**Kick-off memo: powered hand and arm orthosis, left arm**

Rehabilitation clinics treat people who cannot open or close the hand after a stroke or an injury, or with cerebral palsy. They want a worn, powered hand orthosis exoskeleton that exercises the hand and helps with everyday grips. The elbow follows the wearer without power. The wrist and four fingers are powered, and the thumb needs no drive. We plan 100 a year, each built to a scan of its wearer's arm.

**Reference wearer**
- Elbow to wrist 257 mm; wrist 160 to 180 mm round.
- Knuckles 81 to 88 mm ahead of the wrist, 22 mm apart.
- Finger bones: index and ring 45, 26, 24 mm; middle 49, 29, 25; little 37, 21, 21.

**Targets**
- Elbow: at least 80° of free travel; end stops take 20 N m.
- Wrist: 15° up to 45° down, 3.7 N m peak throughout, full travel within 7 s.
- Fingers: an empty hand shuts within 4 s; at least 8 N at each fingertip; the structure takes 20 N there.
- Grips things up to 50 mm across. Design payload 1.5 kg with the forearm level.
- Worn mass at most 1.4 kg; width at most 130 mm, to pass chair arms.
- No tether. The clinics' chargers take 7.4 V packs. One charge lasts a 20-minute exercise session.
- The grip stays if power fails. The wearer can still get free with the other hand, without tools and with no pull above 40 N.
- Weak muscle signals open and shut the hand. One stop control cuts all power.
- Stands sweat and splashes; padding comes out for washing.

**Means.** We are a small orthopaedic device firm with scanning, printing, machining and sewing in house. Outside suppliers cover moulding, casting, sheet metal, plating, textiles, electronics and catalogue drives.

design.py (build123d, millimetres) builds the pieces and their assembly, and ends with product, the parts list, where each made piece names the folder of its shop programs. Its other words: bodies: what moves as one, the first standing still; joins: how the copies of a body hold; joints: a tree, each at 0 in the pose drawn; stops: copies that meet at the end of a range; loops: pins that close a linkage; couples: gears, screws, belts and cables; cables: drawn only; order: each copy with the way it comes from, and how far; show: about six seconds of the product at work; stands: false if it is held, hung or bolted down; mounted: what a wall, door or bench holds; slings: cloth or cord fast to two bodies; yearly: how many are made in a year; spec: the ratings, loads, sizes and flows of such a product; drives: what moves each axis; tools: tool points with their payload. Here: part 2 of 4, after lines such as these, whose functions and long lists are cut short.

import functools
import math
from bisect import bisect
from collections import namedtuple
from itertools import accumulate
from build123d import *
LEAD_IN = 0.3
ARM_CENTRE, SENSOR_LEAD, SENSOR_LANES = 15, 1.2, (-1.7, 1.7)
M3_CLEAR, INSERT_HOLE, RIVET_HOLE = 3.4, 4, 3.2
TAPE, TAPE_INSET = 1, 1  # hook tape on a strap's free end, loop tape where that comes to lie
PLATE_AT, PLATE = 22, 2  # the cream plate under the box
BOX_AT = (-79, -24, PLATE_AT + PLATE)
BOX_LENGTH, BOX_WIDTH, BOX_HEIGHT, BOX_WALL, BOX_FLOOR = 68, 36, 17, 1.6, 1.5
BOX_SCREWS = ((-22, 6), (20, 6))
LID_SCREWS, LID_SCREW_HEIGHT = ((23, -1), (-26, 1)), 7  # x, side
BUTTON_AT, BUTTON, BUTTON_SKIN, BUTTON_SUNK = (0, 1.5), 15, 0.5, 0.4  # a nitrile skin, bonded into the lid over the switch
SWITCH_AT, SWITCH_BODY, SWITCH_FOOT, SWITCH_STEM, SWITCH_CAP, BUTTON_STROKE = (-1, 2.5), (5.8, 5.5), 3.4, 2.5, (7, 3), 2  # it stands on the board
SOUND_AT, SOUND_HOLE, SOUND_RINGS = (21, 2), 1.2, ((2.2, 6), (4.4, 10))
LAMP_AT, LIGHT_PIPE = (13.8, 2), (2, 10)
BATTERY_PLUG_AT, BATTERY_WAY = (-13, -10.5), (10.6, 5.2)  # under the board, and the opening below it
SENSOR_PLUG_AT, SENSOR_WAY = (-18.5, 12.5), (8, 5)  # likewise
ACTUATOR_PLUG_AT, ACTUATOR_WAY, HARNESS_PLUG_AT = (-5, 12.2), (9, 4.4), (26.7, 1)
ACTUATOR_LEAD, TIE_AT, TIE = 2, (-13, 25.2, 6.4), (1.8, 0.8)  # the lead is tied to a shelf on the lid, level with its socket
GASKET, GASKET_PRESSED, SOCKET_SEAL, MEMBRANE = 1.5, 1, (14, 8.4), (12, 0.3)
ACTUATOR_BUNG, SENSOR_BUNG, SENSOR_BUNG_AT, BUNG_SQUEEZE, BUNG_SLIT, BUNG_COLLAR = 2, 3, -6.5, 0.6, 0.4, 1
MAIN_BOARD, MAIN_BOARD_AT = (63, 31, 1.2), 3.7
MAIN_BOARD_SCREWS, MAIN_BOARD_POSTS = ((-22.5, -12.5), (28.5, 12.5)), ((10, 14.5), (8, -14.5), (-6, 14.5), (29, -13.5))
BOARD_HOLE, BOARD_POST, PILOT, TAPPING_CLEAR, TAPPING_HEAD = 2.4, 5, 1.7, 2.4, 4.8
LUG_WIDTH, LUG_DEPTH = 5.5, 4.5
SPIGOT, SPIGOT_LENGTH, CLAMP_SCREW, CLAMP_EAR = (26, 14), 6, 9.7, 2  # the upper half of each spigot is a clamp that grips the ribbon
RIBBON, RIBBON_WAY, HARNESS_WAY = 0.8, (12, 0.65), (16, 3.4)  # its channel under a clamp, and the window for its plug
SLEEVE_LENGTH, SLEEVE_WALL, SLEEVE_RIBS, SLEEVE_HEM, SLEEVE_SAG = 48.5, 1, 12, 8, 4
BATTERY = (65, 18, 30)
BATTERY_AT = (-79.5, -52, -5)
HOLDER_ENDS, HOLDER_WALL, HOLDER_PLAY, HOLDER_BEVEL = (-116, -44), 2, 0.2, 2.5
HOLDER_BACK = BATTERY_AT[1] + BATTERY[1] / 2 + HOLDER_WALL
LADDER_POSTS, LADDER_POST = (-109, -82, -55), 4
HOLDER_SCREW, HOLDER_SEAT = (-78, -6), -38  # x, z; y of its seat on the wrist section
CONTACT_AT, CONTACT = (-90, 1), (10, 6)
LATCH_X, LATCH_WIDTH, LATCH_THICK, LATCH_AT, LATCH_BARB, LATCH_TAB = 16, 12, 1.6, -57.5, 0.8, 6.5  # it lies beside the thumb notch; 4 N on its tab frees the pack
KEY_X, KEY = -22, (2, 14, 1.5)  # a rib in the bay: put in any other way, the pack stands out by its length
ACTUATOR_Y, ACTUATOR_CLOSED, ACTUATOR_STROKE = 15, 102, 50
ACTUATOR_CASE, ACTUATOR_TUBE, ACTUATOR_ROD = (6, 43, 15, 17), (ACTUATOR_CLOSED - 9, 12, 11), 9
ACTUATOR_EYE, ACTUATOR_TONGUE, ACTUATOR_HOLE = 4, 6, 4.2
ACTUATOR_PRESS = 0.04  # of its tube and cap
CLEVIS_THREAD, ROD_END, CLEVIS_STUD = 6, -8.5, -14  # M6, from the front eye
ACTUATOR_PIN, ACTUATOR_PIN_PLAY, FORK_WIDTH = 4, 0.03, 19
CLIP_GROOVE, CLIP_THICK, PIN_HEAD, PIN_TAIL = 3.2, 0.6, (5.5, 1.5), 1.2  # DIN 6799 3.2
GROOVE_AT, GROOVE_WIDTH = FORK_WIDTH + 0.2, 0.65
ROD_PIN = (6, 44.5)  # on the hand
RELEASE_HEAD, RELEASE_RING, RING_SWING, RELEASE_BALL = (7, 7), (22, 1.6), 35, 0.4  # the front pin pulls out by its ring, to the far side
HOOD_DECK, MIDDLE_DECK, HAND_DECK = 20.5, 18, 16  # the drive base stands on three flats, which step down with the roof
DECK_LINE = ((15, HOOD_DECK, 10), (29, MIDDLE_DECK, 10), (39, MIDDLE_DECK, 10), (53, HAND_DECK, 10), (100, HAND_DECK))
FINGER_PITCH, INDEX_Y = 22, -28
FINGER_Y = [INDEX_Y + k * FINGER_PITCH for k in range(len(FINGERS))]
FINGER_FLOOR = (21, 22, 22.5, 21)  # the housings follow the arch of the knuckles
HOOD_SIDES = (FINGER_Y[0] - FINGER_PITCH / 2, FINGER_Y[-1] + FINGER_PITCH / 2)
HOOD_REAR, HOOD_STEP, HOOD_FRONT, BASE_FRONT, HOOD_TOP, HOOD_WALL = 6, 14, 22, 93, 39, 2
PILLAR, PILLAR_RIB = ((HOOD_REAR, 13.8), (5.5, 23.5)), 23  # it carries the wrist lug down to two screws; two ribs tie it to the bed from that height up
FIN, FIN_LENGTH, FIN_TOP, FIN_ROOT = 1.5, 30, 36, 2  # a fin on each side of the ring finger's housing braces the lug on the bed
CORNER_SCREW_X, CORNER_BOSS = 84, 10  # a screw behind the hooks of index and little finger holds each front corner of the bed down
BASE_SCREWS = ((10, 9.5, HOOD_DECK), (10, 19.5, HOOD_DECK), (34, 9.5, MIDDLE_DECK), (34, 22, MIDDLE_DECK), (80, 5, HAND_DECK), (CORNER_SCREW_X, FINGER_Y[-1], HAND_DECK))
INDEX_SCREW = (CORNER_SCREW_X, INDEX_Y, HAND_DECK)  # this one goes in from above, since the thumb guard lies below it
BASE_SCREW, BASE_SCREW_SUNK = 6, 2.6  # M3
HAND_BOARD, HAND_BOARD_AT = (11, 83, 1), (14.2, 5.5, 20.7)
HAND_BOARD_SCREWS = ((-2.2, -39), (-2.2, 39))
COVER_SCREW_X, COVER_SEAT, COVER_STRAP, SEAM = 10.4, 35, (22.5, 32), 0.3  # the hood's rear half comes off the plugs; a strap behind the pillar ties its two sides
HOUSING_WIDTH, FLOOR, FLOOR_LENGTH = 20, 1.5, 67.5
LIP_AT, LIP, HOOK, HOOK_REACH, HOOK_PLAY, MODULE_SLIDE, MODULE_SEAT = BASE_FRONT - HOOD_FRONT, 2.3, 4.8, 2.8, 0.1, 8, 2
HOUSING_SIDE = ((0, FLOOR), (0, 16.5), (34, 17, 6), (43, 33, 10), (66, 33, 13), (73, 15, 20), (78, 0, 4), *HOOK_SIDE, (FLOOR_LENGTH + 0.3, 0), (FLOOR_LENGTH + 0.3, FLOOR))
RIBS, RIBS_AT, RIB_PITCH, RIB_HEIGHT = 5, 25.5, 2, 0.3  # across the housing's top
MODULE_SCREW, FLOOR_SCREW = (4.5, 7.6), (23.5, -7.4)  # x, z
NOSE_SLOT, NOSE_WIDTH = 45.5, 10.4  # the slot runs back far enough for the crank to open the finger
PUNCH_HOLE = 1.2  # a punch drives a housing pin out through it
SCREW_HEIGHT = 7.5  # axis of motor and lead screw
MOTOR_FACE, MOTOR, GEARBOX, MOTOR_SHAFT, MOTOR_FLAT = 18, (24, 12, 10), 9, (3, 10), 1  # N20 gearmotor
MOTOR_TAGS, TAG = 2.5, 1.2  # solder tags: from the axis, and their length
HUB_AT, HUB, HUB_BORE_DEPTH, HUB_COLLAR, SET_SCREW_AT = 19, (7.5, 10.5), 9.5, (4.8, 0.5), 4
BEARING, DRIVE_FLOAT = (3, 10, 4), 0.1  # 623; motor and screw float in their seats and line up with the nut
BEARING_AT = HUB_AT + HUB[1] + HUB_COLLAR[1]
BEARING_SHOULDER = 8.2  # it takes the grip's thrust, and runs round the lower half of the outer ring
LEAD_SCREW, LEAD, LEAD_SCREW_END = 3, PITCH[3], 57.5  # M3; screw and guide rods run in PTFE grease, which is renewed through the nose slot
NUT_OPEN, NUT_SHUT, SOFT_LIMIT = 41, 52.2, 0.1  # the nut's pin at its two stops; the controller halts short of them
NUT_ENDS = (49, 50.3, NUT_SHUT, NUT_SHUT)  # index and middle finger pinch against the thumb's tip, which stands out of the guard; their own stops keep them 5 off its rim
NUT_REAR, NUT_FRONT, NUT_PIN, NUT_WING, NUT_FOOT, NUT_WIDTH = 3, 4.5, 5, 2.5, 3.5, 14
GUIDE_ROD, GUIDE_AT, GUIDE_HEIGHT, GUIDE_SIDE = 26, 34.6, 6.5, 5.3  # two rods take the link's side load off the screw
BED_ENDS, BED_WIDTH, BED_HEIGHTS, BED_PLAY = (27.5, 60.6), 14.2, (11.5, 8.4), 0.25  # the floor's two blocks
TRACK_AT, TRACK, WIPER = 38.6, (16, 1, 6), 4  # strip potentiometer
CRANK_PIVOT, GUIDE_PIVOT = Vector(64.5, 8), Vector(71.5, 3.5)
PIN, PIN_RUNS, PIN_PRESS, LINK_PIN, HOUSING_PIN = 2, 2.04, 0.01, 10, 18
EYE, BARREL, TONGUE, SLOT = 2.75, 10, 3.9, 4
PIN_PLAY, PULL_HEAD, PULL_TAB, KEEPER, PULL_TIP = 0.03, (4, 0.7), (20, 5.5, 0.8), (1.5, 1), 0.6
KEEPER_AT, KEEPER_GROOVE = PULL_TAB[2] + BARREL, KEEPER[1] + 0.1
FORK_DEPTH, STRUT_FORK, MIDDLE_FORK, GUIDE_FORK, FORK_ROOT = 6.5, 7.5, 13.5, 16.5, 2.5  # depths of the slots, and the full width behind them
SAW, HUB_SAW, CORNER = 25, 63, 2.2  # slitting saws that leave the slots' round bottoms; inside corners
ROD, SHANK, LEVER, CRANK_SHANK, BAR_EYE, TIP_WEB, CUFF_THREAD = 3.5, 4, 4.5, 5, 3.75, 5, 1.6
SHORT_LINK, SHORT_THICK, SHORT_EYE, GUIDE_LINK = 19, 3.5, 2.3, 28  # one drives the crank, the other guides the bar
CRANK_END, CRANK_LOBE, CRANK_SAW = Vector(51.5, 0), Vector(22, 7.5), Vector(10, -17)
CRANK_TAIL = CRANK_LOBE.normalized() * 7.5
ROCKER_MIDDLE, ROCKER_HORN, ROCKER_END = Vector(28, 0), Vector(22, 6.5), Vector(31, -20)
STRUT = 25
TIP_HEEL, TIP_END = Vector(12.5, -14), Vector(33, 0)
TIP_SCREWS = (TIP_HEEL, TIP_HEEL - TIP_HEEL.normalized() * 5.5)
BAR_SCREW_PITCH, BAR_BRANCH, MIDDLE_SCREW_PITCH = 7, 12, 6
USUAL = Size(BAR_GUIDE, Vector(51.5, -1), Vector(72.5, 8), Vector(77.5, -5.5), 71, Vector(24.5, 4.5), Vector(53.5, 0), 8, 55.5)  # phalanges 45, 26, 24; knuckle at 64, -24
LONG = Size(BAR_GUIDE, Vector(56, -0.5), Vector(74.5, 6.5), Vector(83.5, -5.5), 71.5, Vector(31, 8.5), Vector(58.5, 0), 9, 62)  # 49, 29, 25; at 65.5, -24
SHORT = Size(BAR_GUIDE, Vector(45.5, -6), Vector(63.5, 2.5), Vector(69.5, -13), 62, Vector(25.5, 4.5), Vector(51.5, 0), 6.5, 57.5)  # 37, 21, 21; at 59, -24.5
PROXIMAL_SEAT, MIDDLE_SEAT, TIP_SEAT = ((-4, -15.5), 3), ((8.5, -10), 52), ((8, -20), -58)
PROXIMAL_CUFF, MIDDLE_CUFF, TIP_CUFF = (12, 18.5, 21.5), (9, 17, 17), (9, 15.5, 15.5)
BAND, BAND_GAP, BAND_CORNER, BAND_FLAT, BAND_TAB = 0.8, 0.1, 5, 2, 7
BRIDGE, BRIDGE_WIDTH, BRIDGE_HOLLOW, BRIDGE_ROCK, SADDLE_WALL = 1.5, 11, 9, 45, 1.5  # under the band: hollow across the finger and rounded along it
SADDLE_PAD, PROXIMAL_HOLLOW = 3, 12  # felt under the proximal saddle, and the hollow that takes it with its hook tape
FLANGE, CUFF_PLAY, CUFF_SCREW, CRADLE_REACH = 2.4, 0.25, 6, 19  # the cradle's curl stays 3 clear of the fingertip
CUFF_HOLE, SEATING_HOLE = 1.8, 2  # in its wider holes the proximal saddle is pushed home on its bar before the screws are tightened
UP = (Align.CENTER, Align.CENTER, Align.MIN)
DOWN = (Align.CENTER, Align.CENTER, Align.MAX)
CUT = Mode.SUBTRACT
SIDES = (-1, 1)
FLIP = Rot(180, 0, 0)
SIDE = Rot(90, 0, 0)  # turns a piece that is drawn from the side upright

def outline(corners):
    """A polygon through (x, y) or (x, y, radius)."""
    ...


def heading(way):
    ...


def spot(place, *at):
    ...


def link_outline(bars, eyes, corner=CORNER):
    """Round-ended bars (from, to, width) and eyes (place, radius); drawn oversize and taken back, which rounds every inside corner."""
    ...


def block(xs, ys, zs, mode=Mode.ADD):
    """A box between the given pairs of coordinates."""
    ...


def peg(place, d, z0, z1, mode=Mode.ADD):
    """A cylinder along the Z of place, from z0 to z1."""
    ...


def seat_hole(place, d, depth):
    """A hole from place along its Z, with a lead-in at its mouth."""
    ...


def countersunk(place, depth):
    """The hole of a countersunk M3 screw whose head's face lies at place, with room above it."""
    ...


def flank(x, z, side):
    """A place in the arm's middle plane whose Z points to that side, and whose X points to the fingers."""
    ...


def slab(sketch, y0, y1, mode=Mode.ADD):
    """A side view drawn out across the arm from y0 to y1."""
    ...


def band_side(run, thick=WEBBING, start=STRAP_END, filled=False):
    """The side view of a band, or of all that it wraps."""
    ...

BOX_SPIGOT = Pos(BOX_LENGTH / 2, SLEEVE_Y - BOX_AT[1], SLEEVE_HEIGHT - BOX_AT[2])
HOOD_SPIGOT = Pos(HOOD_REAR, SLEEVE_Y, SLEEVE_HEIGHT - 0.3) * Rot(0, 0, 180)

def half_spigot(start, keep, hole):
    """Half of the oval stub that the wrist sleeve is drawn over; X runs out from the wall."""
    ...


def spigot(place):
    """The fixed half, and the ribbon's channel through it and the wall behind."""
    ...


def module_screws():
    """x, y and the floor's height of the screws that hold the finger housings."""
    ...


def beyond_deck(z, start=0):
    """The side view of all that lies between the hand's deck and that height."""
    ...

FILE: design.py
def grooved_pin(shank, head, groove, tail):
    """From under its head. groove: its diameter, place and width."""
    root, at, wide = groove
    with BuildPart() as pin:
        Cylinder(head[0] / 2, head[1], align=DOWN)
        Cylinder(shank / 2, at + wide + tail, align=UP)
        ends = pin.edges().filter_by(GeomType.CIRCLE).sort_by(Axis.Z)
        chamfer([ends[0], ends[-1]], LEAD_IN)
        peg(Pos(), shank + 1, at, at + wide, CUT)
        peg(Pos(), root, at, at + wide)
    return pin.part


def make_actuator_pin():
    return grooved_pin(ACTUATOR_PIN - ACTUATOR_PIN_PLAY, PIN_HEAD, (CLIP_GROOVE, GROOVE_AT, GROOVE_WIDTH), PIN_TAIL)


def make_release_pin():
    """From under its head, in which a finger ring hangs; a sprung ball sinks in on the way, and stands out behind the near cheek."""
    (across, long), (ring, wire), shank = RELEASE_HEAD, RELEASE_RING, (ACTUATOR_PIN - ACTUATOR_PIN_PLAY) / 2
    with BuildPart() as pin:
        with BuildSketch(Plane.XZ):
            add(outline(((0, -long), (across / 2, -long, 1), (across / 2, 0), (shank, 0), (shank, FORK_WIDTH + 3, 0.8), (0, FORK_WIDTH + 3))))
        revolve()
        with Locations((0, shank + RELEASE_BALL - 1, FORK_WIDTH + 1)):
            Sphere(1)
        with Locations(Pos(0, 0, -long / 2) * Rot(0, -RING_SWING, 0) * Pos(0, 0, -ring / 2) * SIDE):
            Torus(ring / 2, wire / 2)
    return pin.part


def actuator_tongue(length):
    """An eye at the origin, with its tongue along X."""
    with BuildSketch() as sketch:
        Circle(ACTUATOR_EYE)
        with Locations((length / 2, 0)):
            Rectangle(abs(length), 2 * ACTUATOR_EYE - 1)
        Circle(ACTUATOR_HOLE / 2, mode=CUT)
    slab(sketch.sketch, -ACTUATOR_TONGUE / 2, ACTUATOR_TONGUE / 2)


def make_actuator_case():
    rear, front, wide, high = ACTUATOR_CASE
    with BuildPart() as case:
        block((rear, front), (-wide / 2, wide / 2), (1 - high / 2 - 0.5, high / 2 + 0.5))
        fillet(case.edges(), 1.2)
        block((front - 10, front - 9.5), (-wide, wide), (-high, high), CUT)  # seam of the gear cover
        block((front - 11, front - 9), (0.4 - wide / 2, wide / 2 - 0.4), (1.3 - high / 2, high / 2 - 0.3))
        actuator_tongue(rear + 1)
        peg(Rot(0, 90, 0), ACTUATOR_ROD + 0.2, front - 8, front + 1, CUT)
        add(actuator_barrel(front - 6, front, ACTUATOR_PRESS), mode=CUT)
    return case.part


def actuator_barrel(start, end, less=0):
    wide, high = (size - less for size in ACTUATOR_TUBE[1:])
    with BuildPart() as barrel:
        block((start, end), (-wide / 2, wide / 2), (-high / 2, high / 2))
        chamfer(barrel.edges().filter_by(Axis.X), 1.2)
        peg(Rot(0, 90, 0), ACTUATOR_ROD + 0.1, start - 1, end + 1, CUT)
    return barrel.part


def make_actuator_tube():
    with BuildPart() as barrel:
        add(actuator_barrel(ACTUATOR_CASE[1] - 6, ACTUATOR_TUBE[0]))
        peg(Rot(0, 90, 0), ACTUATOR_ROD + 1.2, ACTUATOR_TUBE[0] - 2, ACTUATOR_TUBE[0], CUT)
        for side in SIDES:  # sunk screws of the end cap
            peg(flank(ACTUATOR_TUBE[0] - 4, -2.5, side), 2.6, ACTUATOR_TUBE[1] / 2 - 0.7, ACTUATOR_TUBE[1], CUT)
    return barrel.part


def make_actuator_cap():
    with BuildPart() as cap:
        add(actuator_barrel(ACTUATOR_TUBE[0], ACTUATOR_TUBE[0] + 1.5))
        add(Rot(0, 90, 0) * tube(ACTUATOR_ROD + 0.1, ACTUATOR_ROD + 1.2 + ACTUATOR_PRESS, ACTUATOR_TUBE[0] - 2, ACTUATOR_TUBE[0]))
    return cap.part


def make_actuator_rod():
    """From the front eye."""
    with BuildPart() as rod:
        peg(Rot(0, 90, 0), ACTUATOR_ROD, -ACTUATOR_STROKE - 16, ROD_END)
        peg(Rot(0, 90, 0), CLEVIS_THREAD, CLEVIS_STUD - 1, ROD_END, CUT)
    return rod.part


def make_actuator_clevis():
    with BuildPart() as clevis:
        peg(Rot(0, 90, 0), ACTUATOR_ROD, ROD_END, -7)
        peg(Rot(0, 90, 0), CLEVIS_THREAD, CLEVIS_STUD, ROD_END)
        actuator_tongue(-7.5)
    return clevis.part


HOOD_POSTS = [(HAND_BOARD_AT[0] + x, HAND_BOARD_AT[1] + y) for x, y in HAND_BOARD_SCREWS]
LUG_SIDES = [ACTUATOR_Y + side * FORK_WIDTH / 2 for side in SIDES]


def hood_arch(xs, top, wall=0, mode=Mode.ADD):
    """A length of the hood between its two sides; top: height and radius of the near corner, corners between (y, z, radius), and the far corner."""
    near, far = HOOD_SIDES[0] + wall, HOOD_SIDES[1] - wall
    extrude(Plane.YZ.offset(xs[0]) * outline(((near, HAND_DECK), (near, *top[0]), *top[1:-1], (far, *top[-1]), (far, HAND_DECK))), xs[1] - xs[0], mode=mode)


def hood_room():
    """It is open to the hand shell"""
    hood_arch((HOOD_REAR + HOOD_WALL, HOOD_FRONT - BOX_WALL), ((HOOD_TOP - HOOD_WALL, 5), (HOOD_TOP - HOOD_WALL, 3)), BOX_WALL, CUT)


def make_drive_base():
    """Stepped bed of the four finger modules, with the front half of the hood and the wrist lug."""
    half, gap, board_top = FINGER_PITCH / 2, ACTUATOR_TONGUE / 2 + 0.2, HAND_BOARD_AT[2] + HAND_BOARD[2]
    with BuildPart() as base:
        for y, floor in zip(FINGER_Y, FINGER_FLOOR):
            block((HOOD_FRONT - 1, BASE_FRONT), (y - half, y + half), (HAND_DECK, floor))
        hood_arch((HOOD_STEP, HOOD_FRONT), ((HOOD_TOP, 5), (FINGER_Y[1] - half, HOOD_TOP + 1, 40), (FINGER_Y[2], HOOD_TOP + 1, 60), (HOOD_TOP, 4)))
        block((HOOD_REAR, HOOD_STEP), LUG_SIDES, (HAND_DECK, HOOD_TOP))
        x, z = ROD_PIN
        with BuildSketch() as lug:
            with Locations((x, z)):
                Circle(6.5)
            add(outline(((HOOD_REAR, HOOD_TOP - 1), (HOOD_FRONT - 1, HOOD_TOP - 1), (HOOD_FRONT - 1, z), (x + 2.5, z + 6), (x, z))))
        slab(lug.sketch, *LUG_SIDES)
        block((x - 8, x + ACTUATOR_EYE + 1), (ACTUATOR_Y - gap, ACTUATOR_Y + gap), (HOOD_TOP, z + 8), CUT)
        block((x - 8, HOOD_REAR), (ACTUATOR_Y - gap, ACTUATOR_Y + gap), (HAND_DECK, z), CUT)
        seat_hole(flank(x, z, 1) * Pos(0, 0, LUG_SIDES[0]), ACTUATOR_PIN, FORK_WIDTH)
        hood_room()
        block(*PILLAR, (HAND_DECK, HOOD_TOP - 1))
        for side, y in zip(SIDES, LUG_SIDES):
            block((HOOD_REAR, HOOD_FRONT), (FINGER_Y[2] + side * (MOTOR[2] / 2 + 0.3), y), (PILLAR_RIB, HOOD_TOP - 1))
        fin = outline(((HOOD_FRONT - FIN_ROOT, HAND_DECK), (HOOD_FRONT + FIN_LENGTH, HAND_DECK), (HOOD_FRONT + FIN_LENGTH, HOOD_DECK), (HOOD_FRONT - FIN_ROOT, FIN_TOP)))
        for side in SIDES:
            slab(fin, *(FINGER_Y[2] + side * half + face * FIN / 2 for face in SIDES))
        block((HOOD_FRONT - FIN_ROOT, HOOD_FRONT), (FINGER_Y[2] - half, FINGER_Y[2] + half), (HAND_DECK, HOOD_TOP - 1))
        block((PILLAR[0][1], PILLAR[0][1] + 3.5), (FINGER_Y[2], FINGER_Y[2] + half), (PILLAR_RIB + 3, PILLAR_RIB + 10.5), CUT)  # the ring finger's plug goes through here
        for (x, y), wall, side in zip(HOOD_POSTS, HOOD_SIDES, SIDES):  # the board is screwed to two posts from below, and the cover from above
            block((HOOD_REAR + HOOD_WALL + 0.2, HOOD_STEP), (y - BOARD_POST / 2, y + BOARD_POST / 2), (board_top, COVER_SEAT))
            block((HOOD_STEP, HOOD_FRONT), (y - side * BOARD_POST / 2, wall - side * (BOX_WALL - 0.1)), (board_top, HOOD_TOP - HOOD_WALL))
            peg(Pos(x, y, board_top), PILOT, 0, 6.2, CUT)
            peg(Pos(COVER_SCREW_X, y, COVER_SEAT), PILOT, -5.5, 0, CUT)
        slab(beyond_deck(0), -70, 70, CUT)
        for y, floor in zip(FINGER_Y, FINGER_FLOOR):  # a window for each motor's tail, a slot for its floor screw, and the lip for its hooks
            block((HOOD_STEP + 0.5, HOOD_FRONT), (y - MOTOR[2] / 2 - 0.3, y + MOTOR[2] / 2 + 0.3), (floor, floor + FLOOR + MOTOR[1] + 0.5), CUT)
            with BuildSketch(Plane.XY.offset(floor)):
                with Locations((HOOD_FRONT + FLOOR_SCREW[0] + MODULE_SLIDE / 2, y - FLOOR_SCREW[1])):
                    SlotCenterToCenter(MODULE_SLIDE, TAPPING_HEAD)
            extrude(amount=-MODULE_SEAT, mode=CUT)
            for side in SIDES:
                block((BASE_FRONT - HOOK_REACH - 0.2, BASE_FRONT), (y + side * (NOSE_WIDTH / 2 - 0.2), y + side * half), (HAND_DECK, floor - LIP), CUT)
        for y, floor in zip(FINGER_Y, FINGER_FLOOR):  # pockets from below
            block((DECK_LINE[-2][0] + 2, BASE_FRONT - 6), (y - 3.5, y + 3.5), (HAND_DECK, floor - 2), CUT)
        for x, y, floor in module_screws():
            peg(Pos(x, y, floor), TAPPING_CLEAR, -12, 0, CUT)
            peg(Pos(x, y, floor), TAPPING_HEAD, -12, -MODULE_SEAT, CUT)
        for k in (0, -1):
            peg(Pos(CORNER_SCREW_X, FINGER_Y[k]), CORNER_BOSS, HAND_DECK, FINGER_FLOOR[k])
        for at in BASE_SCREWS:
            seat_hole(Pos(at), INSERT_HOLE, 5)
        countersunk(Pos(INDEX_SCREW) * Pos(0, 0, BASE_SCREW_SUNK), BASE_SCREW)
    return base.part

def make_hood_cover():
    with BuildPart() as cover:
        hood_arch((HOOD_REAR, HOOD_STEP - SEAM), ((HOOD_TOP, 7), (HOOD_TOP, 5)))
        chamfer(cover.faces().sort_by(Axis.X)[-1].edges().sort_by(Axis.Z)[1:], 0.5)
        hood_room()
        slab(beyond_deck(0), -70, 70, CUT)
        block((HOOD_REAR - SEAM - BOX_WALL, HOOD_REAR), (LUG_SIDES[0] - 4, LUG_SIDES[1] + 4), COVER_STRAP)
        block((HOOD_REAR - SEAM, HOOD_STEP), (LUG_SIDES[0] - SEAM, LUG_SIDES[1] + SEAM), (HAND_DECK, HOOD_TOP), CUT)
        for _, y in HOOD_POSTS:
            block((HOOD_REAR, HOOD_STEP - SEAM), (y - 3.2, y + 3.2), (COVER_SEAT, HOOD_TOP - HOOD_WALL))
            peg(Pos(COVER_SCREW_X, y, COVER_SEAT), TAPPING_CLEAR, 0, HOOD_WALL, CUT)
            peg(Pos(COVER_SCREW_X, y, HOOD_TOP), TAPPING_HEAD - 0.2, -HOOD_WALL, 0, CUT)
        spigot(HOOD_SPIGOT)
        with Locations(HOOD_SPIGOT):
            block((-HOOD_WALL, 0), (-HARNESS_WAY[0] / 2, HARNESS_WAY[0] / 2), (0, HARNESS_WAY[1]), CUT)
    return cover.part


def make_ribbon_clamp():
    with BuildPart() as clamp:
        add(half_spigot(SEAM, Keep.TOP, TAPPING_CLEAR))
        for side in SIDES:
            block((0, SPIGOT_LENGTH), (side * (CLAMP_SCREW - TAPPING_HEAD / 2), side * SPIGOT[0]), (CLAMP_EAR, SPIGOT[1]), CUT)
    return clamp.part


def sleeve_dent(x):
    return SLEEVE_SAG * max(0, 1 - abs(x / SLEEVE_LENGTH - 0.55) / 0.3)


def make_wrist_sleeve():
    """Rib-knit sleeve, gathered from a length of 80; it sags in the middle, and draws out as the hand bends down."""
    count = 2 * SLEEVE_RIBS
    with BuildPart() as sleeve:
        for grow, rib, mode in ((SLEEVE_WALL, 0.25, Mode.ADD), (0, 0, CUT)):
            for k in range(count + 1):
                x = k * SLEEVE_LENGTH / count
                dent, out = sleeve_dent(x), grow + rib * (k % 2 if x > SLEEVE_HEM else 2)  # its hem is plain
                with BuildSketch(Plane((x, -dent / 4, -dent / 2), (0, 1, 0), (1, 0, 0))):
                    SlotOverall(SPIGOT[0] + 2 * out - dent / 2, SPIGOT[1] + 2 * out - 0.8 * dent)
            loft(ruled=True, mode=mode)
    return sleeve.part


# ---------------------------------------------------------------- control box and battery
def make_battery_holder():
    """Plate under the box, three posts and the battery's bay in one piece, drawn on the deck."""
    (x, y, z), (long, deep, high) = BATTERY_AT, BATTERY
    box_x, box_y, _ = BOX_AT
    back, front = HOLDER_BACK - HOLDER_WALL, y - deep / 2 - 0.5
    top, bottom = z + high / 2 + HOLDER_PLAY, z - high / 2 - HOLDER_PLAY
    with BuildPart() as holder:
        block(HOLDER_ENDS, (front, back), (bottom, top + HOLDER_WALL))
        fillet(holder.edges().filter_by(Axis.Y).group_by(Axis.Z)[-1], 1.5)
        with Locations(Pos(HOLDER_ENDS[0], front, z) * Rot(0, 0, 45)):  # bevel of the rear cheek
            Box(HOLDER_BEVEL, HOLDER_BEVEL, 2 * high, mode=CUT)
        block(HOLDER_ENDS, (back - 0.8, back), (top + HOLDER_WALL - 0.5, PLATE_AT), CUT)  # seam along the back plate
        block((x - long / 2 - HOLDER_PLAY, x + long / 2 + HOLDER_PLAY), (front, back), (bottom, top), CUT)
        peg(Pos(x + 1, front - 13, top), 38, -1, HOLDER_WALL + 1, CUT)  # thumb notch
        block(HOLDER_ENDS, (back, HOLDER_BACK), (bottom - HOLDER_WALL, top + HOLDER_WALL + 1))
        for end, way in zip(HOLDER_ENDS, (1, -1)):  # ledges under the battery
            block((end, end + way * 12), (front + 3, back), (bottom - HOLDER_WALL, bottom))
        barb, tab = bottom + HOLDER_PLAY + LATCH_BARB, LATCH_AT - LATCH_TAB
        with BuildSketch(Plane.YZ.offset(x + LATCH_X)):  # latch: a lead-in, a square catch and a tab
            add(outline(((back, bottom), (back, bottom - LATCH_THICK), (tab, bottom - LATCH_THICK, 0.6), (tab, bottom, 0.6), (LATCH_AT - 3, bottom),
                         (LATCH_AT - 0.8, barb), (LATCH_AT, barb), (LATCH_AT, bottom))))
        extrude(amount=LATCH_WIDTH / 2, both=True)
        block((x + KEY_X - KEY[0] / 2, x + KEY_X + KEY[0] / 2), (back - KEY[1], back), (top - HOLDER_PLAY - KEY[2], top))
        for post in LADDER_POSTS:
            block((post - LADDER_POST / 2, post + LADDER_POST / 2), (back, HOLDER_BACK), (top, PLATE_AT))
        block((box_x - BOX_LENGTH / 2 - 2, box_x + BOX_LENGTH / 2), (back, box_y + BOX_WIDTH / 2), (PLATE_AT, PLATE_AT + PLATE))
        screw = flank(*HOLDER_SCREW, -1)
        peg(screw, 9, -HOLDER_SEAT, -HOLDER_BACK)
        peg(screw, M3_CLEAR, -HOLDER_SEAT, -back, CUT)
        peg(screw, 6.2, BOX_FLOOR - HOLDER_SEAT, -back, CUT)
        with Locations((CONTACT_AT[0], HOLDER_BACK, CONTACT_AT[1])):
            Box(CONTACT[0] + 0.1, 2 * HOLDER_WALL, CONTACT[1] + 0.1, mode=CUT)
        with Locations((box_x, box_y, PLATE_AT)):
            with Locations(BATTERY_PLUG_AT):
                Box(*BATTERY_WAY, PLATE, align=UP, mode=CUT)
            with Locations(SENSOR_PLUG_AT):
                Box(*SENSOR_WAY, PLATE, align=UP, mode=CUT)
            with Locations(*BOX_SCREWS):
                Cylinder(M3_CLEAR / 2, PLATE, align=UP, mode=CUT)
            for at in MAIN_BOARD_SCREWS:
                seat_hole(Pos(*at, PLATE) * FLIP, BOARD_POST + 0.4, PLATE)
    return holder.part


def make_battery():
    long, deep, high = BATTERY
    with BuildPart() as pack:
        Box(long, deep, high)
        fillet(pack.edges(), 1)
        catch = LATCH_AT - BATTERY_AT[1]
        block((LATCH_X - LATCH_WIDTH / 2 - 1, LATCH_X + LATCH_WIDTH / 2 + 1), (catch - 2.9, catch + 0.1), (-high / 2, 1.2 - high / 2), CUT)
        block((KEY_X - KEY[0] / 2 - 0.4, KEY_X + KEY[0] / 2 + 0.4), (deep / 2 - KEY[1] - 0.4, deep / 2), (high / 2 - KEY[2] - 0.4, high / 2), CUT)
    return pack.part


def make_battery_contact():
    """From the back of the holder's wall; its sprung blades press on the pack's pads."""
    with BuildPart() as contact:
        block((-CONTACT[0] / 2, CONTACT[0] / 2), (0.5 - HOLDER_WALL, 0), (-CONTACT[1] / 2, CONTACT[1] / 2))
        block((-CONTACT[0] / 2 - 1.5, CONTACT[0] / 2 + 1.5), (0, 1), (-CONTACT[1] / 2 - 1, CONTACT[1] / 2 + 1))
        for x in (-3, 0, 3):
            block((x - 0.8, x + 0.8), (-HOLDER_WALL, 0), (-1.5, 1.5))
    return contact.part


def make_control_box():
    """The tray inside the lid. It carries the spigot, so the ribbon is plugged in and clamped before the lid goes on"""
    long, wide = BOX_LENGTH - 2 * BOX_WALL - 0.4, BOX_WIDTH - 2 * BOX_WALL - 0.4
    with BuildPart() as tray:
        with BuildSketch():
            RectangleRounded(long, wide, 1.2)
        extrude(amount=BOX_FLOOR)
        for at in MAIN_BOARD_SCREWS:
            peg(Pos(at), BOARD_POST, 0.2 - PLATE, MAIN_BOARD_AT)  # its foot locates the tray in the plate
            peg(Pos(at), PILOT, -PLATE, MAIN_BOARD_AT, CUT)
        with Locations(BOX_SPIGOT):
            panel, floor = (-SPIGOT[0] / 2, SPIGOT[0] / 2), -BOX_SPIGOT.position.Z
            block((-BOX_WALL - 0.2, 0), panel, (floor + GASKET_PRESSED, 0))
            block((-2 * BOX_WALL, -BOX_WALL), panel, (floor + GASKET_PRESSED, floor + MAIN_BOARD_AT - 0.5))
        spigot(BOX_SPIGOT)
        for at in MAIN_BOARD_POSTS:
            peg(Pos(at), 2.5, 0, MAIN_BOARD_AT)
        for x, side in LID_SCREWS:
            block((x - LUG_WIDTH / 2, x + LUG_WIDTH / 2), (side * (wide / 2 + 0.2 - LUG_DEPTH), side * (wide / 2 + 0.2)), (0, LID_SCREW_HEIGHT + LUG_WIDTH / 2))
            peg(flank(x, LID_SCREW_HEIGHT, side), PILOT, wide / 2 - LUG_DEPTH, wide, CUT)
        with Locations(BATTERY_PLUG_AT):
            Box(*SOCKET_SEAL, MAIN_BOARD_AT - GASKET_PRESSED, align=UP)  # the seal's seat
            Box(*BATTERY_WAY, MAIN_BOARD_AT, align=UP, mode=CUT)
        with Locations(SENSOR_PLUG_AT):
            Box(*(size + 2 for size in SENSOR_WAY), MAIN_BOARD_AT - 0.3, align=UP)  # a collar stiffens the opening and guides the plug
            Box(*SENSOR_WAY, MAIN_BOARD_AT, align=UP, mode=CUT)
        with Locations(*BOX_SCREWS):
            Cylinder(M3_CLEAR / 2, BOX_FLOOR, align=UP, mode=CUT)
    return tray.part


ACTUATOR_WINDOW = Pos(ACTUATOR_PLUG_AT[0], BOX_WIDTH / 2 + BUNG_COLLAR, TIE_AT[2]) * SIDE


def make_box_lid():
    with BuildPart() as room:
        Box(BOX_LENGTH - 2 * BOX_WALL, BOX_WIDTH - 2 * BOX_WALL, BOX_HEIGHT - BOX_WALL, align=UP)
        chamfer(room.edges().group_by(Axis.Z)[-1], 2.6)
    with BuildPart() as lid:
        Box(BOX_LENGTH, BOX_WIDTH, BOX_HEIGHT, align=UP)
        chamfer(lid.edges().group_by(Axis.Z)[-1].sort_by(Axis.X)[0], 3.5)
        fillet(lid.edges().group_by(Axis.Z)[-1].filter_by(Axis.X), 3.5)
        fillet(lid.edges().filter_by(Axis.Y).group_by(Axis.Z)[-1].sort_by(Axis.X)[-1], 2)
        block((BOX_LENGTH / 2 - 7, BOX_LENGTH / 2), (BOX_WIDTH / 2 - 3, BOX_WIDTH / 2), (BOX_HEIGHT - 1.5, BOX_HEIGHT), CUT)  # step at the far corner
        add(room.part, mode=CUT)
        Box(BOX_LENGTH, BOX_WIDTH, GASKET_PRESSED, align=UP, mode=CUT)
        button = Pos(*BUTTON_AT, BOX_HEIGHT)
        peg(button, BUTTON + 0.4, -BUTTON_SUNK, 0, CUT)
        peg(button, BUTTON - 3, -BOX_WALL, 0, CUT)
        peg(Pos(*LAMP_AT, BOX_HEIGHT), LIGHT_PIPE[0] + 0.1, -BOX_WALL, 0, CUT)
        with Locations((*SOUND_AT, BOX_HEIGHT)):
            Cylinder(SOUND_HOLE / 2, 2 * BOX_WALL, align=DOWN, mode=CUT)
            for radius, count in SOUND_RINGS:
                with PolarLocations(radius, count):
                    Cylinder(SOUND_HOLE / 2, 2 * BOX_WALL, align=DOWN, mode=CUT)
        with Locations(BOX_SPIGOT):  # it comes down over the tray's panel, behind the clamp
            block((-2 * BOX_WALL, 0), (-SPIGOT[0] / 2 - 0.2, SPIGOT[0] / 2 + 0.2), (-BOX_HEIGHT, 0.2), CUT)
        for x, side in LID_SCREWS:
            peg(flank(x, LID_SCREW_HEIGHT, side), TAPPING_CLEAR, BOX_WIDTH / 2 - 2 * BOX_WALL, BOX_WIDTH, CUT)
            peg(flank(x, LID_SCREW_HEIGHT, side), 4.6, BOX_WIDTH / 2 - 0.6, BOX_WIDTH, CUT)
        with Locations(ACTUATOR_WINDOW):  # the actuator's plug goes through here
            Box(*(size + 2 * BUNG_COLLAR for size in ACTUATOR_WAY), BUNG_COLLAR, align=UP)
            Box(*ACTUATOR_WAY, BUNG_COLLAR + BOX_WALL, align=UP, mode=CUT)
        with Locations(TIE_AT):
            lead = ACTUATOR_LEAD / 2
            block((-2.5, 2.5), (BOX_WIDTH / 2 - TIE_AT[1], lead), (-3 * lead, -lead))
            block((-TIE[0] / 2 - 0.2, TIE[0] / 2 + 0.2), (-lead - TIE[1] - 0.4, -lead), (-3 * lead, -lead), CUT)
    return lid.part


def make_cable_tie():
    """From the middle of the lead, which it draws down on the shelf."""
    lead, (wide, thick) = ACTUATOR_LEAD / 2, TIE
    with BuildPart() as tie:
        with BuildSketch(Plane.YZ):
            held = outline(((-lead, -3 * lead), (lead, -3 * lead), (lead, lead, 0.9), (-lead, lead, 0.9)))
            add(held)
            offset(amount=thick)
            add(held, mode=CUT)
        extrude(amount=wide / 2, both=True)
        block((-wide, wide), (lead, lead + 2 * thick), (-3 * lead, 0))
    return tie.part


def frame_outline(outside, inside):
    with BuildSketch() as sketch:
        Rectangle(*outside)
        Rectangle(*inside, mode=CUT)
    return sketch.sketch


def lid_gasket_outline():
    return frame_outline((BOX_LENGTH, BOX_WIDTH), (BOX_LENGTH - 2 * BOX_WALL, BOX_WIDTH - 2 * BOX_WALL))


def socket_seal_outline():
    return frame_outline(SOCKET_SEAL, BATTERY_WAY)


def bung_outline(opening, lead, places):
    """Each lead goes in through a slit, which closes as the bung is pushed home."""
    with BuildSketch() as sketch:
        Rectangle(*(size + BUNG_SQUEEZE + more for size, more in zip(opening, (BUNG_SLIT * len(places), 0))))
        with Locations(*[(x, 0) for x in places]):
            Circle(lead / 2, mode=CUT)
            Rectangle(BUNG_SLIT, opening[1], align=(Align.CENTER, Align.MAX), mode=CUT)
    return sketch.sketch


def actuator_bung_outline():
    return bung_outline(ACTUATOR_WAY, ACTUATOR_LEAD, (0,))


def sensor_bung_outline():
    return bung_outline(SENSOR_WAY, SENSOR_LEAD, SENSOR_LANES)


def flat_piece(shape, thick):
    with BuildPart() as piece:
        extrude(shape, thick)
    return piece.part


def disc(across, thick):
    with BuildPart() as piece:
        Cylinder(across / 2, thick, align=UP)
    return piece.part


def make_lid_gasket():
    return flat_piece(lid_gasket_outline(), GASKET)


def make_socket_seal():
    return flat_piece(socket_seal_outline(), GASKET)


def make_actuator_bung():
    return flat_piece(actuator_bung_outline(), ACTUATOR_BUNG)


def make_sensor_bung():
    return flat_piece(sensor_bung_outline(), SENSOR_BUNG)


def make_button_skin():
    return disc(BUTTON, BUTTON_SKIN)


def make_stop_switch():
    """From the board."""
    wide, high = SWITCH_BODY
    with BuildPart() as switch:
        Box(wide, wide, high, align=UP)
        Box(1, 2 * SWITCH_FOOT + 1, 0.3, align=UP)
        peg(Pos(), SWITCH_STEM + 0.1, 1, high, CUT)
    return switch.part


def make_stop_button():
    top = BOX_HEIGHT - BUTTON_SUNK - MAIN_BOARD_AT - MAIN_BOARD[2]
    with BuildPart() as button:
        peg(Pos(), SWITCH_CAP[0], top - SWITCH_CAP[1], top)
        fillet(button.edges().sort_by(Axis.Z)[-1], 0.6)
        peg(Pos(), SWITCH_STEM, 1 + BUTTON_STROKE, top - SWITCH_CAP[1])
    return button.part


def main_board_outline():
    long, wide, _ = MAIN_BOARD
    with BuildSketch() as sketch:
        Rectangle(long, wide)
        with Locations(*[(x, side * wide / 2) for x, side in LID_SCREWS]):
            Rectangle(LUG_WIDTH + 1, 2 * LUG_DEPTH - 0.8, mode=CUT)
        fillet(sketch.vertices(), 0.8)
    return sketch.sketch


def make_main_board():
    with BuildPart() as board:
        extrude(main_board_outline(), MAIN_BOARD[2])
        with Locations(*MAIN_BOARD_SCREWS):
            Hole(BOARD_HOLE / 2)
    return board.part


def hand_board_outline():
    with BuildSketch() as sketch:
        Rectangle(*HAND_BOARD[:2])
        with Locations((PILLAR[0][1] + 0.3 - HAND_BOARD_AT[0], sum(PILLAR[1]) / 2 - HAND_BOARD_AT[1])):
            Rectangle(HAND_BOARD[0], PILLAR[1][1] - PILLAR[1][0] + 1, align=(Align.MAX, Align.CENTER), mode=CUT)
        fillet(sketch.vertices(), 0.8)
    return sketch.sketch


def make_hand_board():
    with BuildPart() as board:
        extrude(hand_board_outline(), HAND_BOARD[2])
        with Locations(*HAND_BOARD_SCREWS):
            Hole(BOARD_HOLE / 2)
    return board.part


# ---------------------------------------------------------------- finger drive
ORIGIN = Vector(0, 0)
SCREW_AXIS = Pos(0, SCREW_HEIGHT, 0) * Rot(0, 90, 0)  # its Z is the module's X
FLOOR_HOLES = [FLOOR_SCREW, *[(MODULE_SCREW[0], side * MODULE_SCREW[1]) for side in SIDES]]


def make_finger_housing():
    half, axis, motor_side = HOUSING_WIDTH / 2, SCREW_HEIGHT, MOTOR[2] / 2 + 2 * DRIVE_FLOAT
    slot, bed, stop = NOSE_WIDTH / 2, BED_WIDTH / 2 + BED_PLAY, NUT_OPEN - NUT_REAR
    with BuildPart() as housing:
        extrude(outline(HOUSING_SIDE), half, both=True)
        fillet([e for f in housing.faces().filter_by(Axis.Z) for e in f.edges() if e.center().Y > FLOOR + 1 and e.center().X > 1], 1)
        (_, rear), (run, front, _) = HOUSING_SIDE[1:3]
        with Locations(Pos(0, rear) * Rot(0, 0, heading(Vector(run, front - rear))) * Pos(RIBS_AT, 0)):
            with GridLocations(RIB_PITCH, 0, RIBS, 1):
                Box(RIB_PITCH / 2, 2 * RIB_HEIGHT, HOUSING_WIDTH - 3)
        # it goes over the drive from above; the motor's flats keep it from turning
        block((MOTOR_FACE - GEARBOX - 2 * DRIVE_FLOAT, MOTOR_FACE + 2 * DRIVE_FLOAT), (0, axis + MOTOR[1] / 2 + 2 * DRIVE_FLOAT), (-motor_side, motor_side), CUT)
        with BuildSketch(Plane.YZ):
            with Locations((axis, 0)):
                Circle(MOTOR[1] / 2 + 2 * DRIVE_FLOAT)
                Rectangle(2 * axis, 2 * motor_side, mode=Mode.INTERSECT)
            Rectangle(axis + MOTOR[1] / 4, 2 * motor_side, align=(Align.MIN, Align.CENTER))
        extrude(amount=MOTOR_FACE - GEARBOX, mode=CUT)
        block((MOTOR_FACE, stop), (0, axis), (-HUB[0] / 2 - 0.6, HUB[0] / 2 + 0.6), CUT)
        peg(SCREW_AXIS, HUB[0] + 1.5, MOTOR_FACE, stop, CUT)
        block((BED_ENDS[0] - BED_PLAY, stop + BED_PLAY), (0, BED_HEIGHTS[0] + BED_PLAY), (-bed, bed), CUT)
        block((stop, BED_ENDS[1] + BED_PLAY), (0, axis + NUT_WING + 2 * BED_PLAY), (-bed, bed), CUT)
        peg(SCREW_AXIS, BEARING[1] + 2 * DRIVE_FLOAT, BEARING_AT - 0.5, BEARING_AT + BEARING[2] + 0.5, CUT)
        extrude(outline(((stop - 1, -HOOK - 1), (80, -HOOK - 1), (80, 19), (NOSE_SLOT, 19), (stop - 1, 16))), slot, both=True, mode=CUT)
        with BuildSketch(Plane.XZ.offset(-18)):
            with Locations((NOSE_SLOT, 0)):
                RectangleRounded(40, NOSE_WIDTH, 2, align=(Align.MIN, Align.CENTER))
        extrude(amount=-20, mode=CUT)
        for pivot in (CRANK_PIVOT, GUIDE_PIVOT):  # blind toward the thumb
            seat_hole(Pos(pivot) * Pos(0, 0, -half), PIN, HOUSING_PIN + 0.5)
            peg(Pos(pivot), PUNCH_HOLE, 0, half, CUT)
        for x, z in FLOOR_HOLES:
            peg(Pos(x, FLOOR, z) * Rot(-90, 0, 0), PILOT, 0, 7, CUT)
    return housing.part


def make_housing_floor(shut=NUT_SHUT):
    """The drive is built on it: the rear block takes the bearing's thrust, and both blocks hold the guide rods and stop the nut"""
    half, bed, stop = HOUSING_WIDTH / 2, BED_WIDTH / 2, NUT_OPEN - NUT_REAR
    seat, ends = BEARING[1] / 2 + DRIVE_FLOAT, (BEARING_AT - DRIVE_FLOAT / 2, BEARING_AT + BEARING[2] + DRIVE_FLOAT / 2)
    with BuildPart() as floor:
        block((0, FLOOR_LENGTH), (0, FLOOR), (-half, half))
        block((BED_ENDS[0], stop), (FLOOR, BED_HEIGHTS[0]), (-bed, bed))
        block((shut + NUT_FRONT, BED_ENDS[1]), (FLOOR, BED_HEIGHTS[1]), (-bed, bed))
        peg(SCREW_AXIS, 2 * seat, *ends, CUT)
        block(ends, (SCREW_HEIGHT, BED_HEIGHTS[0]), (-seat, seat), CUT)
        peg(SCREW_AXIS, BEARING_SHOULDER, BED_ENDS[0], BEARING_AT, CUT)  # clears the hub
        block((BED_ENDS[0], BEARING_AT), (SCREW_HEIGHT, BED_HEIGHTS[0]), (-BEARING_SHOULDER / 2, BEARING_SHOULDER / 2), CUT)
        block((BEARING_AT + 1, stop), (SCREW_HEIGHT - 4, BED_HEIGHTS[0]), (-3.5, 3.5), CUT)  # clears the lock nut
        block((stop, BED_ENDS[1]), (SCREW_HEIGHT - 2, BED_HEIGHTS[0]), (-2, 2), CUT)  # clears the screw
        block((TRACK_AT, TRACK_AT + TRACK[0] + BED_PLAY), (FLOOR, BED_HEIGHTS[0]), (-TRACK[2] / 2 - 0.1, TRACK[2] / 2 + 0.1), CUT)  # clears the potentiometer
        block((0, TRACK_AT), (FLOOR - 0.6, SCREW_HEIGHT), (-1.8, 1.8), CUT)  # way of the potentiometer's flat tail
        for side in SIDES:
            seat_hole(Pos(BED_ENDS[1], GUIDE_HEIGHT, side * GUIDE_SIDE) * Rot(0, -90, 0), PIN, BED_ENDS[1] - GUIDE_AT)
        for x, z in FLOOR_HOLES:
            peg(Pos(x, 0, z) * Rot(-90, 0, 0), TAPPING_CLEAR, 0, FLOOR, CUT)
    return floor.part


def make_index_housing_floor():
    return make_housing_floor(NUT_ENDS[0])


def make_middle_housing_floor():
    return make_housing_floor(NUT_ENDS[1])


def make_gearmotor():
    """Along Z from its front face."""
    long, high, wide = MOTOR
    with BuildPart() as motor:
        Box(wide, high, GEARBOX, align=DOWN)
        with BuildSketch(Plane.XY.offset(-long)):
            Circle(high / 2)
            Rectangle(wide, high, mode=Mode.INTERSECT)
        extrude(amount=long - GEARBOX)
        peg(Pos(), 4, 0, 0.7)
        peg(Pos(), MOTOR_SHAFT[0] + 0.05, -4, 1, CUT)
        with Locations((0, -MOTOR_TAGS, -long), (0, MOTOR_TAGS, -long)):
            Box(1.5, 0.4, TAG, align=DOWN)
    return motor.part


def make_gearmotor_shaft():
    d, long = MOTOR_SHAFT
    with BuildPart() as shaft:
        peg(Pos(), d, -4, long)
        block((-d, d), (MOTOR_FLAT, d), (2, long), CUT)
    return shaft.part


def make_lead_screw():
    """Along Z from the hub's rear face; a set screw bears on the motor shaft's flat."""
    with BuildPart() as screw:
        Cylinder(HUB[0] / 2, HUB[1], align=UP)
        chamfer(screw.edges().filter_by(GeomType.CIRCLE), LEAD_IN)
        peg(Pos(), HUB_COLLAR[0], HUB[1], HUB[1] + HUB_COLLAR[1])
        peg(Pos(), LEAD_SCREW, HUB[1], LEAD_SCREW_END - HUB_AT)
        chamfer(screw.edges().sort_by(Axis.Z)[-1], LEAD_IN)
        peg(Pos(), MOTOR_SHAFT[0], 0, HUB_BORE_DEPTH, CUT)
        peg(Pos(0, 0, SET_SCREW_AT) * Rot(-90, 0, 0), 2, 0, HUB[0], CUT)  # M2
    return screw.part


NUT_SAW = Vector(2.5, SAW / 2 - SHORT_EYE - 0.6)
NUT_GUIDES = [Vector(-NUT_REAR, GUIDE_HEIGHT - SCREW_HEIGHT - NUT_PIN, side * GUIDE_SIDE) for side in SIDES]


def nut_outline():
    bottom = -NUT_FOOT - NUT_PIN
    return outline(((-NUT_REAR, bottom, 0.3), (NUT_FRONT, bottom, 0.3), (NUT_FRONT, -1.5, 0.3), (1.5, SHORT_EYE, 2), (-NUT_REAR, SHORT_EYE, 2)))


def make_drive_nut():
    """From its pin; its wings slide on the guide rods."""
    with BuildPart() as nut:
        extrude(nut_outline(), NUT_WIDTH / 2, both=True)
        for side in SIDES:
            block((-NUT_REAR, NUT_FRONT), (NUT_WING - NUT_PIN, SHORT_EYE), (side * BARREL / 2, side * NUT_WIDTH / 2), CUT)
        peg(Pos(NUT_SAW), SAW, -SLOT / 2, SLOT / 2, CUT)
        bores(PIN, ORIGIN)
        peg(Pos(0, -NUT_PIN, 0) * Rot(0, 90, 0), LEAD_SCREW, -NUT_REAR, NUT_FRONT, CUT)  # M3
        for at in NUT_GUIDES:
            peg(Pos(at) * Rot(0, 90, 0), PIN_RUNS, 0, NUT_REAR + NUT_FRONT, CUT)
    return nut.part


def make_potentiometer():
    with BuildPart() as track:
        block((0, TRACK[0]), (0, TRACK[1]), (-TRACK[2] / 2, TRACK[2] / 2))
    return track.part


def make_potentiometer_wiper():
    with BuildPart() as wiper:
        block((-WIPER / 2, WIPER / 2), (TRACK[1], SCREW_HEIGHT - NUT_FOOT - FLOOR), (-WIPER / 2, WIPER / 2))
    return wiper.part


# ---------------------------------------------------------------- finger links
def fork_zone(at, toward, depth):
    """The part of a link that stands out as the barrel of a fork at `at`, whose shank leaves for `toward`."""
    with BuildSketch() as sketch:
        with Locations(Pos(at) * Rot(0, 0, heading(toward - at)) * Pos(depth + FORK_ROOT, 0)):
            Rectangle(depth + FORK_ROOT + EYE + 1, 2 * EYE + 2, align=(Align.MAX, Align.CENTER))
    return sketch.sketch


def saw_cut(at, toward, depth):
    """The size and centre of the saw that slots a fork so deep."""
    across = SAW if depth <= FORK_DEPTH else HUB_SAW
    return across, at - (toward - at).normalized() * (across / 2 - depth)


def sawn(across, centre):
    peg(Pos(centre), across, -SLOT / 2, SLOT / 2, CUT)


def fork_holes(at):
    """The near cheek is reamed for the shoulder, the far one tapped M1.6."""
    peg(Pos(at), PIN, 0, BARREL, CUT)
    peg(Pos(at), CUFF_THREAD, -BARREL, 0, CUT)


def fork(shape, at, toward, depth=FORK_DEPTH):
    extrude(shape & fork_zone(at, toward, depth), BARREL / 2, both=True)
    sawn(*saw_cut(at, toward, depth))
    fork_holes(at)


def bores(d, *places):
    for at in places:
        peg(Pos(at), d, -BARREL, BARREL, CUT)


def rod_outline(length, width=ROD, eye=EYE):
    end = Vector(length, 0)
    return link_outline(((ORIGIN, end, width),), ((ORIGIN, eye), (end, eye)))


def short_link_outline():
    return rod_outline(SHORT_LINK, ROD, SHORT_EYE)


def make_short_link():
    with BuildPart() as link:
        extrude(short_link_outline(), SHORT_THICK / 2, both=True)
        bores(PIN_RUNS, ORIGIN, Vector(SHORT_LINK, 0))
    return link.part


def guide_outline():
    with BuildSketch() as sketch:
        with Locations((GUIDE_LINK / 2, 0)):
            SlotCenterToCenter(GUIDE_LINK, 2 * EYE)
    return sketch.sketch


def make_guide_link():
    """Its hub fills the nose, and the pin ties its two cheeks: it holds the bar against side loads."""
    end = Vector(GUIDE_LINK, 0)
    with BuildPart() as link:
        extrude(guide_outline(), BARREL / 2, both=True)
        sawn(*saw_cut(end, ORIGIN, GUIDE_FORK))
        bores(PIN_RUNS, ORIGIN)
        bores(PIN, end)
    return link.part


def crank_outline():
    return link_outline(((ORIGIN, CRANK_LOBE, CRANK_SHANK), (CRANK_LOBE, CRANK_END, CRANK_SHANK)), ((CRANK_END, EYE),))


def make_crank():
    """Drive link and bar swing in its slot, which runs on past the nose"""
    with BuildPart() as crank:
        extrude(crank_outline(), BARREL / 2, both=True)
        sawn(*saw_cut(CRANK_END, CRANK_LOBE, FORK_DEPTH))
        sawn(HUB_SAW, CRANK_SAW)
        bores(PIN_RUNS, ORIGIN)
        bores(PIN, CRANK_TAIL, CRANK_LOBE, CRANK_END)
    return crank.part


def make_finger_pin():
    return grooved_pin(PIN - PIN_PLAY, PULL_HEAD, (KEEPER[0], KEEPER_AT, KEEPER_GROOVE), PULL_TIP)


def pull_tab_outline():
    long, wide, _ = PULL_TAB
    with BuildSketch() as sketch:
        with Locations(((wide - long) / 2, 0)):
            SlotOverall(long, wide)
    return sketch.sketch


def make_pull_tab():
    with BuildPart() as tab:
        extrude(pull_tab_outline(), PULL_TAB[2])
        Hole(PIN / 2)
    return tab.part


def bar_mount(size):
    """The first screw of the proximal saddle; X runs through the second."""
    return Pos(size.knee) * Rot(0, 0, heading(size.top - size.knee))


def bar_screws(size):
    return [spot(bar_mount(size), x, 0) for x in (0, BAR_SCREW_PITCH)]


def bar_outline(size):
    branch = spot(bar_mount(size), BAR_BRANCH, 0)
    return link_outline([(a, b, 2 * EYE) for a, b in ((ORIGIN, size.guide), (size.guide, size.knee), (size.knee, size.top), (branch, size.end))], ((size.guide, BAR_EYE),))


def make_proximal_bar(size=USUAL):
    with BuildPart() as bar:
        extrude(bar_outline(size), TONGUE / 2, both=True)
        bores(PIN_RUNS, ORIGIN, size.guide)
        bores(PIN, size.end, size.top)
        bores(CUFF_THREAD, *bar_screws(size))
    return bar.part


def make_long_proximal_bar():
    return make_proximal_bar(LONG)


def make_short_proximal_bar():
    return make_proximal_bar(SHORT)


def make_push_rod(size=USUAL):
    shape = rod_outline(size.push_rod)
    with BuildPart() as rod:
        extrude(shape, TONGUE / 2, both=True)
        fork(shape, Vector(size.push_rod, 0), ORIGIN)
        bores(PIN, ORIGIN)
    return rod.part


def make_long_push_rod():
    return make_push_rod(LONG)


def make_short_push_rod():
    return make_push_rod(SHORT)

def rocker_outline():
    return link_outline(((ORIGIN, ROCKER_MIDDLE, LEVER), (ROCKER_MIDDLE, ROCKER_END, SHANK), (ROCKER_MIDDLE, ROCKER_HORN, 2 * EYE), (Vector(ROCKER_HORN.X - 3, 0), ROCKER_HORN, SHANK)),
                        ((ORIGIN, EYE), (ROCKER_END, EYE)))


def make_rocker():
    shape = rocker_outline()
    with BuildPart() as rocker:
        extrude(shape, TONGUE / 2, both=True)
        fork(shape, ORIGIN, ROCKER_MIDDLE)
        fork(shape, ROCKER_END, ROCKER_MIDDLE)
        bores(PIN, ROCKER_HORN, ROCKER_MIDDLE)
    return rocker.part


def strut_outline():
    return rod_outline(STRUT, SHANK)


def make_strut():
    end = Vector(STRUT, 0)
    with BuildPart() as strut:
        extrude(strut_outline(), BARREL / 2, both=True)
        for at, toward in ((ORIGIN, end), (end, ORIGIN)):
            sawn(*saw_cut(at, toward, STRUT_FORK))
            fork_holes(at)
    return strut.part


def middle_mount(size):
    """The front screw of the middle saddle; X runs on to the tip lever's pivot."""
    return Pos(size.middle_end) * Rot(0, 0, heading(size.middle_end - size.ear)) * Pos(-size.saddle, 0)


def middle_screws(size):
    return [spot(middle_mount(size), x, 0) for x in (-MIDDLE_SCREW_PITCH, 0)]


def middle_outline(size):
    return link_outline(((ORIGIN, size.ear, 2 * EYE), (size.ear, size.middle_end, 2 * EYE)), ())


def make_middle_link(size=USUAL):
    shape = middle_outline(size)
    with BuildPart() as link:
        extrude(shape, TONGUE / 2, both=True)
        fork(shape, ORIGIN, size.ear, MIDDLE_FORK)
        bores(PIN, size.ear, size.middle_end)
        bores(CUFF_THREAD, *middle_screws(size))
    return link.part


def make_long_middle_link():
    return make_middle_link(LONG)


def make_short_middle_link():
    return make_middle_link(SHORT)


def make_tip_rod(size=USUAL):
    with BuildPart() as rod:
        extrude(rod_outline(size.tip_rod, SHANK), TONGUE / 2, both=True)
        bores(PIN, ORIGIN, Vector(size.tip_rod, 0))
    return rod.part


def make_long_tip_rod():
    return make_tip_rod(LONG)


def make_short_tip_rod():
    return make_tip_rod(SHORT)


def tip_outline():
    return link_outline(((ORIGIN, TIP_HEEL, SHANK), (TIP_HEEL, TIP_END, SHANK)), ((ORIGIN, EYE), (TIP_END, EYE)))


def make_tip_lever():
    shape = tip_outline()
    with BuildPart() as lever:
        extrude(shape, TIP_WEB / 2, both=True)
        fork(shape, ORIGIN, TIP_HEEL)
        fork(shape, TIP_END, TIP_HEEL)
        bores(CUFF_THREAD, *TIP_SCREWS)
    return lever.part


# ---------------------------------------------------------------- saddles and cuffs
def on_finger(seat):
    """Where a saddle bears on the finger: X runs along the finger, Y away from its back."""
    return Pos(seat[0]) * Rot(0, 0, seat[1])


def cuff_run(cuff):
    """From under the finger up the near side, over the back, round again, and up into the tab."""
    (_, bore, high), layer = cuff, BAND + BAND_GAP
    under = (bore - BAND_FLAT) / 2
    side = high - under - BAND_CORNER
    return ((BAND_FLAT, -90, under), (side, -90, BAND_CORNER), (bore - 2 * BAND_CORNER, -90, BAND_CORNER), (side + layer, -90, under), (BAND_FLAT, -90, under + layer), (side + BAND_TAB, 0, 0))


def cuff_place(seat, cuff):
    return on_finger(seat) * Plane((0, BRIDGE - cuff[2], 0), (0, 0, 1), (0, -1, 0)).location


def band(cuff):
    with BuildPart() as part:
        slab(band_side(cuff_run(cuff), BAND, BAND_FLAT / 2), -cuff[0] / 2, cuff[0] / 2)
    return part.part


def make_proximal_cuff():
    return band(PROXIMAL_CUFF)


def make_middle_cuff():
    return band(MIDDLE_CUFF)


def make_tip_cuff():
    return band(TIP_CUFF)


def saddle_hollow(radius=BRIDGE_HOLLOW, less=0):
    """The finger's room under a saddle, below the origin."""
    with BuildPart() as hollow:
        with Locations(Pos(0, 0, BRIDGE_ROCK) * SIDE):
            Torus(BRIDGE_ROCK + radius, radius - less)
    return hollow.part


def saddle(corners, room, web, screws, seat, cuff, *more, hole=CUFF_HOLE, hollow=BRIDGE_HOLLOW):
    """A flange on the link's near face, a post with a shoulder under the link, and a bridge on the finger, with a slot for the cuff above it."""
    place, slot = on_finger(seat), cuff[0] / 2 + 0.2
    end, top = slot + SADDLE_WALL, BRIDGE + BAND + 2 * BAND_GAP
    with BuildPart() as bridge:
        with BuildSketch(Plane.YZ):
            with Locations((BRIDGE, 0)):
                RectangleRounded(3 * BAND_CORNER, TIP_CUFF[1] - 2 * BAND_GAP, BAND_CORNER, align=(Align.MAX, Align.CENTER))
            Rectangle(2 * BAND_CORNER, BRIDGE_WIDTH, mode=Mode.INTERSECT)
        extrude(amount=end, both=True)
        add(SIDE.inverse() * saddle_hollow(hollow), mode=CUT)
    with BuildPart() as foot:
        loop = outline(((-end, BRIDGE - 0.6), (end, BRIDGE - 0.6), (end, top + SADDLE_WALL, 1.4), (-end, top + SADDLE_WALL, 1.4)))
        extrude(Pos(0, 0, -web / 2) * loop, web + FLANGE)
        block((-slot, slot), (0, top), (-BARREL, BARREL), CUT)
        add(bridge.part)
    with BuildPart() as way:
        block((-slot, slot), (-BRIDGE_HOLLOW, top), (-BARREL, BARREL))
    with BuildPart() as part:
        extrude(Pos(0, 0, -web / 2) * outline(corners), web + FLANGE)
        add(place * way.part, mode=CUT)
        add([place * shape for shape in (foot.part, *more)])
        extrude(Pos(0, 0, web / 2) * room, -BARREL, mode=CUT)
        bores(hole, *screws)
    return part.part


def make_proximal_saddle():
    """From its first screw. The bar's knee sits in its shoulder and presses straight down the post; the long bar has the flattest knee."""
    with BuildSketch() as room:
        add(bar_mount(LONG).inverse() * bar_outline(LONG))
        add(outline(((-15, 0), (4, 0), (4, -20), (15, -20), (15, 5), (-15, 5))))
    return saddle(((-3, 3, 2.5), (10, 3, 2.5), (10, -3, 2.5), (5, -5), (2, -12), (-10, -12.5), (-3, -3)), room.sketch, TONGUE, (ORIGIN, Vector(BAR_SCREW_PITCH, 0)), PROXIMAL_SEAT, PROXIMAL_CUFF,
                  hole=SEATING_HOLE, hollow=PROXIMAL_HOLLOW)


def saddle_layer(top, bottom, less=0):
    """Between two depths under the proximal saddle, and so far inside its edges; Z runs away from the finger."""
    end, half = PROXIMAL_CUFF[0] / 2 + 0.2 + SADDLE_WALL - less, BRIDGE_WIDTH / 2 - less
    with BuildPart() as layer:
        block((-end, end), (-half, half), (-BRIDGE_HOLLOW, BRIDGE))
        add(saddle_hollow(PROXIMAL_HOLLOW, top), mode=Mode.INTERSECT)
        add(saddle_hollow(PROXIMAL_HOLLOW, bottom), mode=CUT)
    return layer.part


def make_saddle_tape():
    """Hook tape; the felt reaches past its edges, which keeps the hooks off the skin."""
    return saddle_layer(0, TAPE, TAPE_INSET)


def make_saddle_pad():
    return saddle_layer(TAPE, TAPE + SADDLE_PAD)
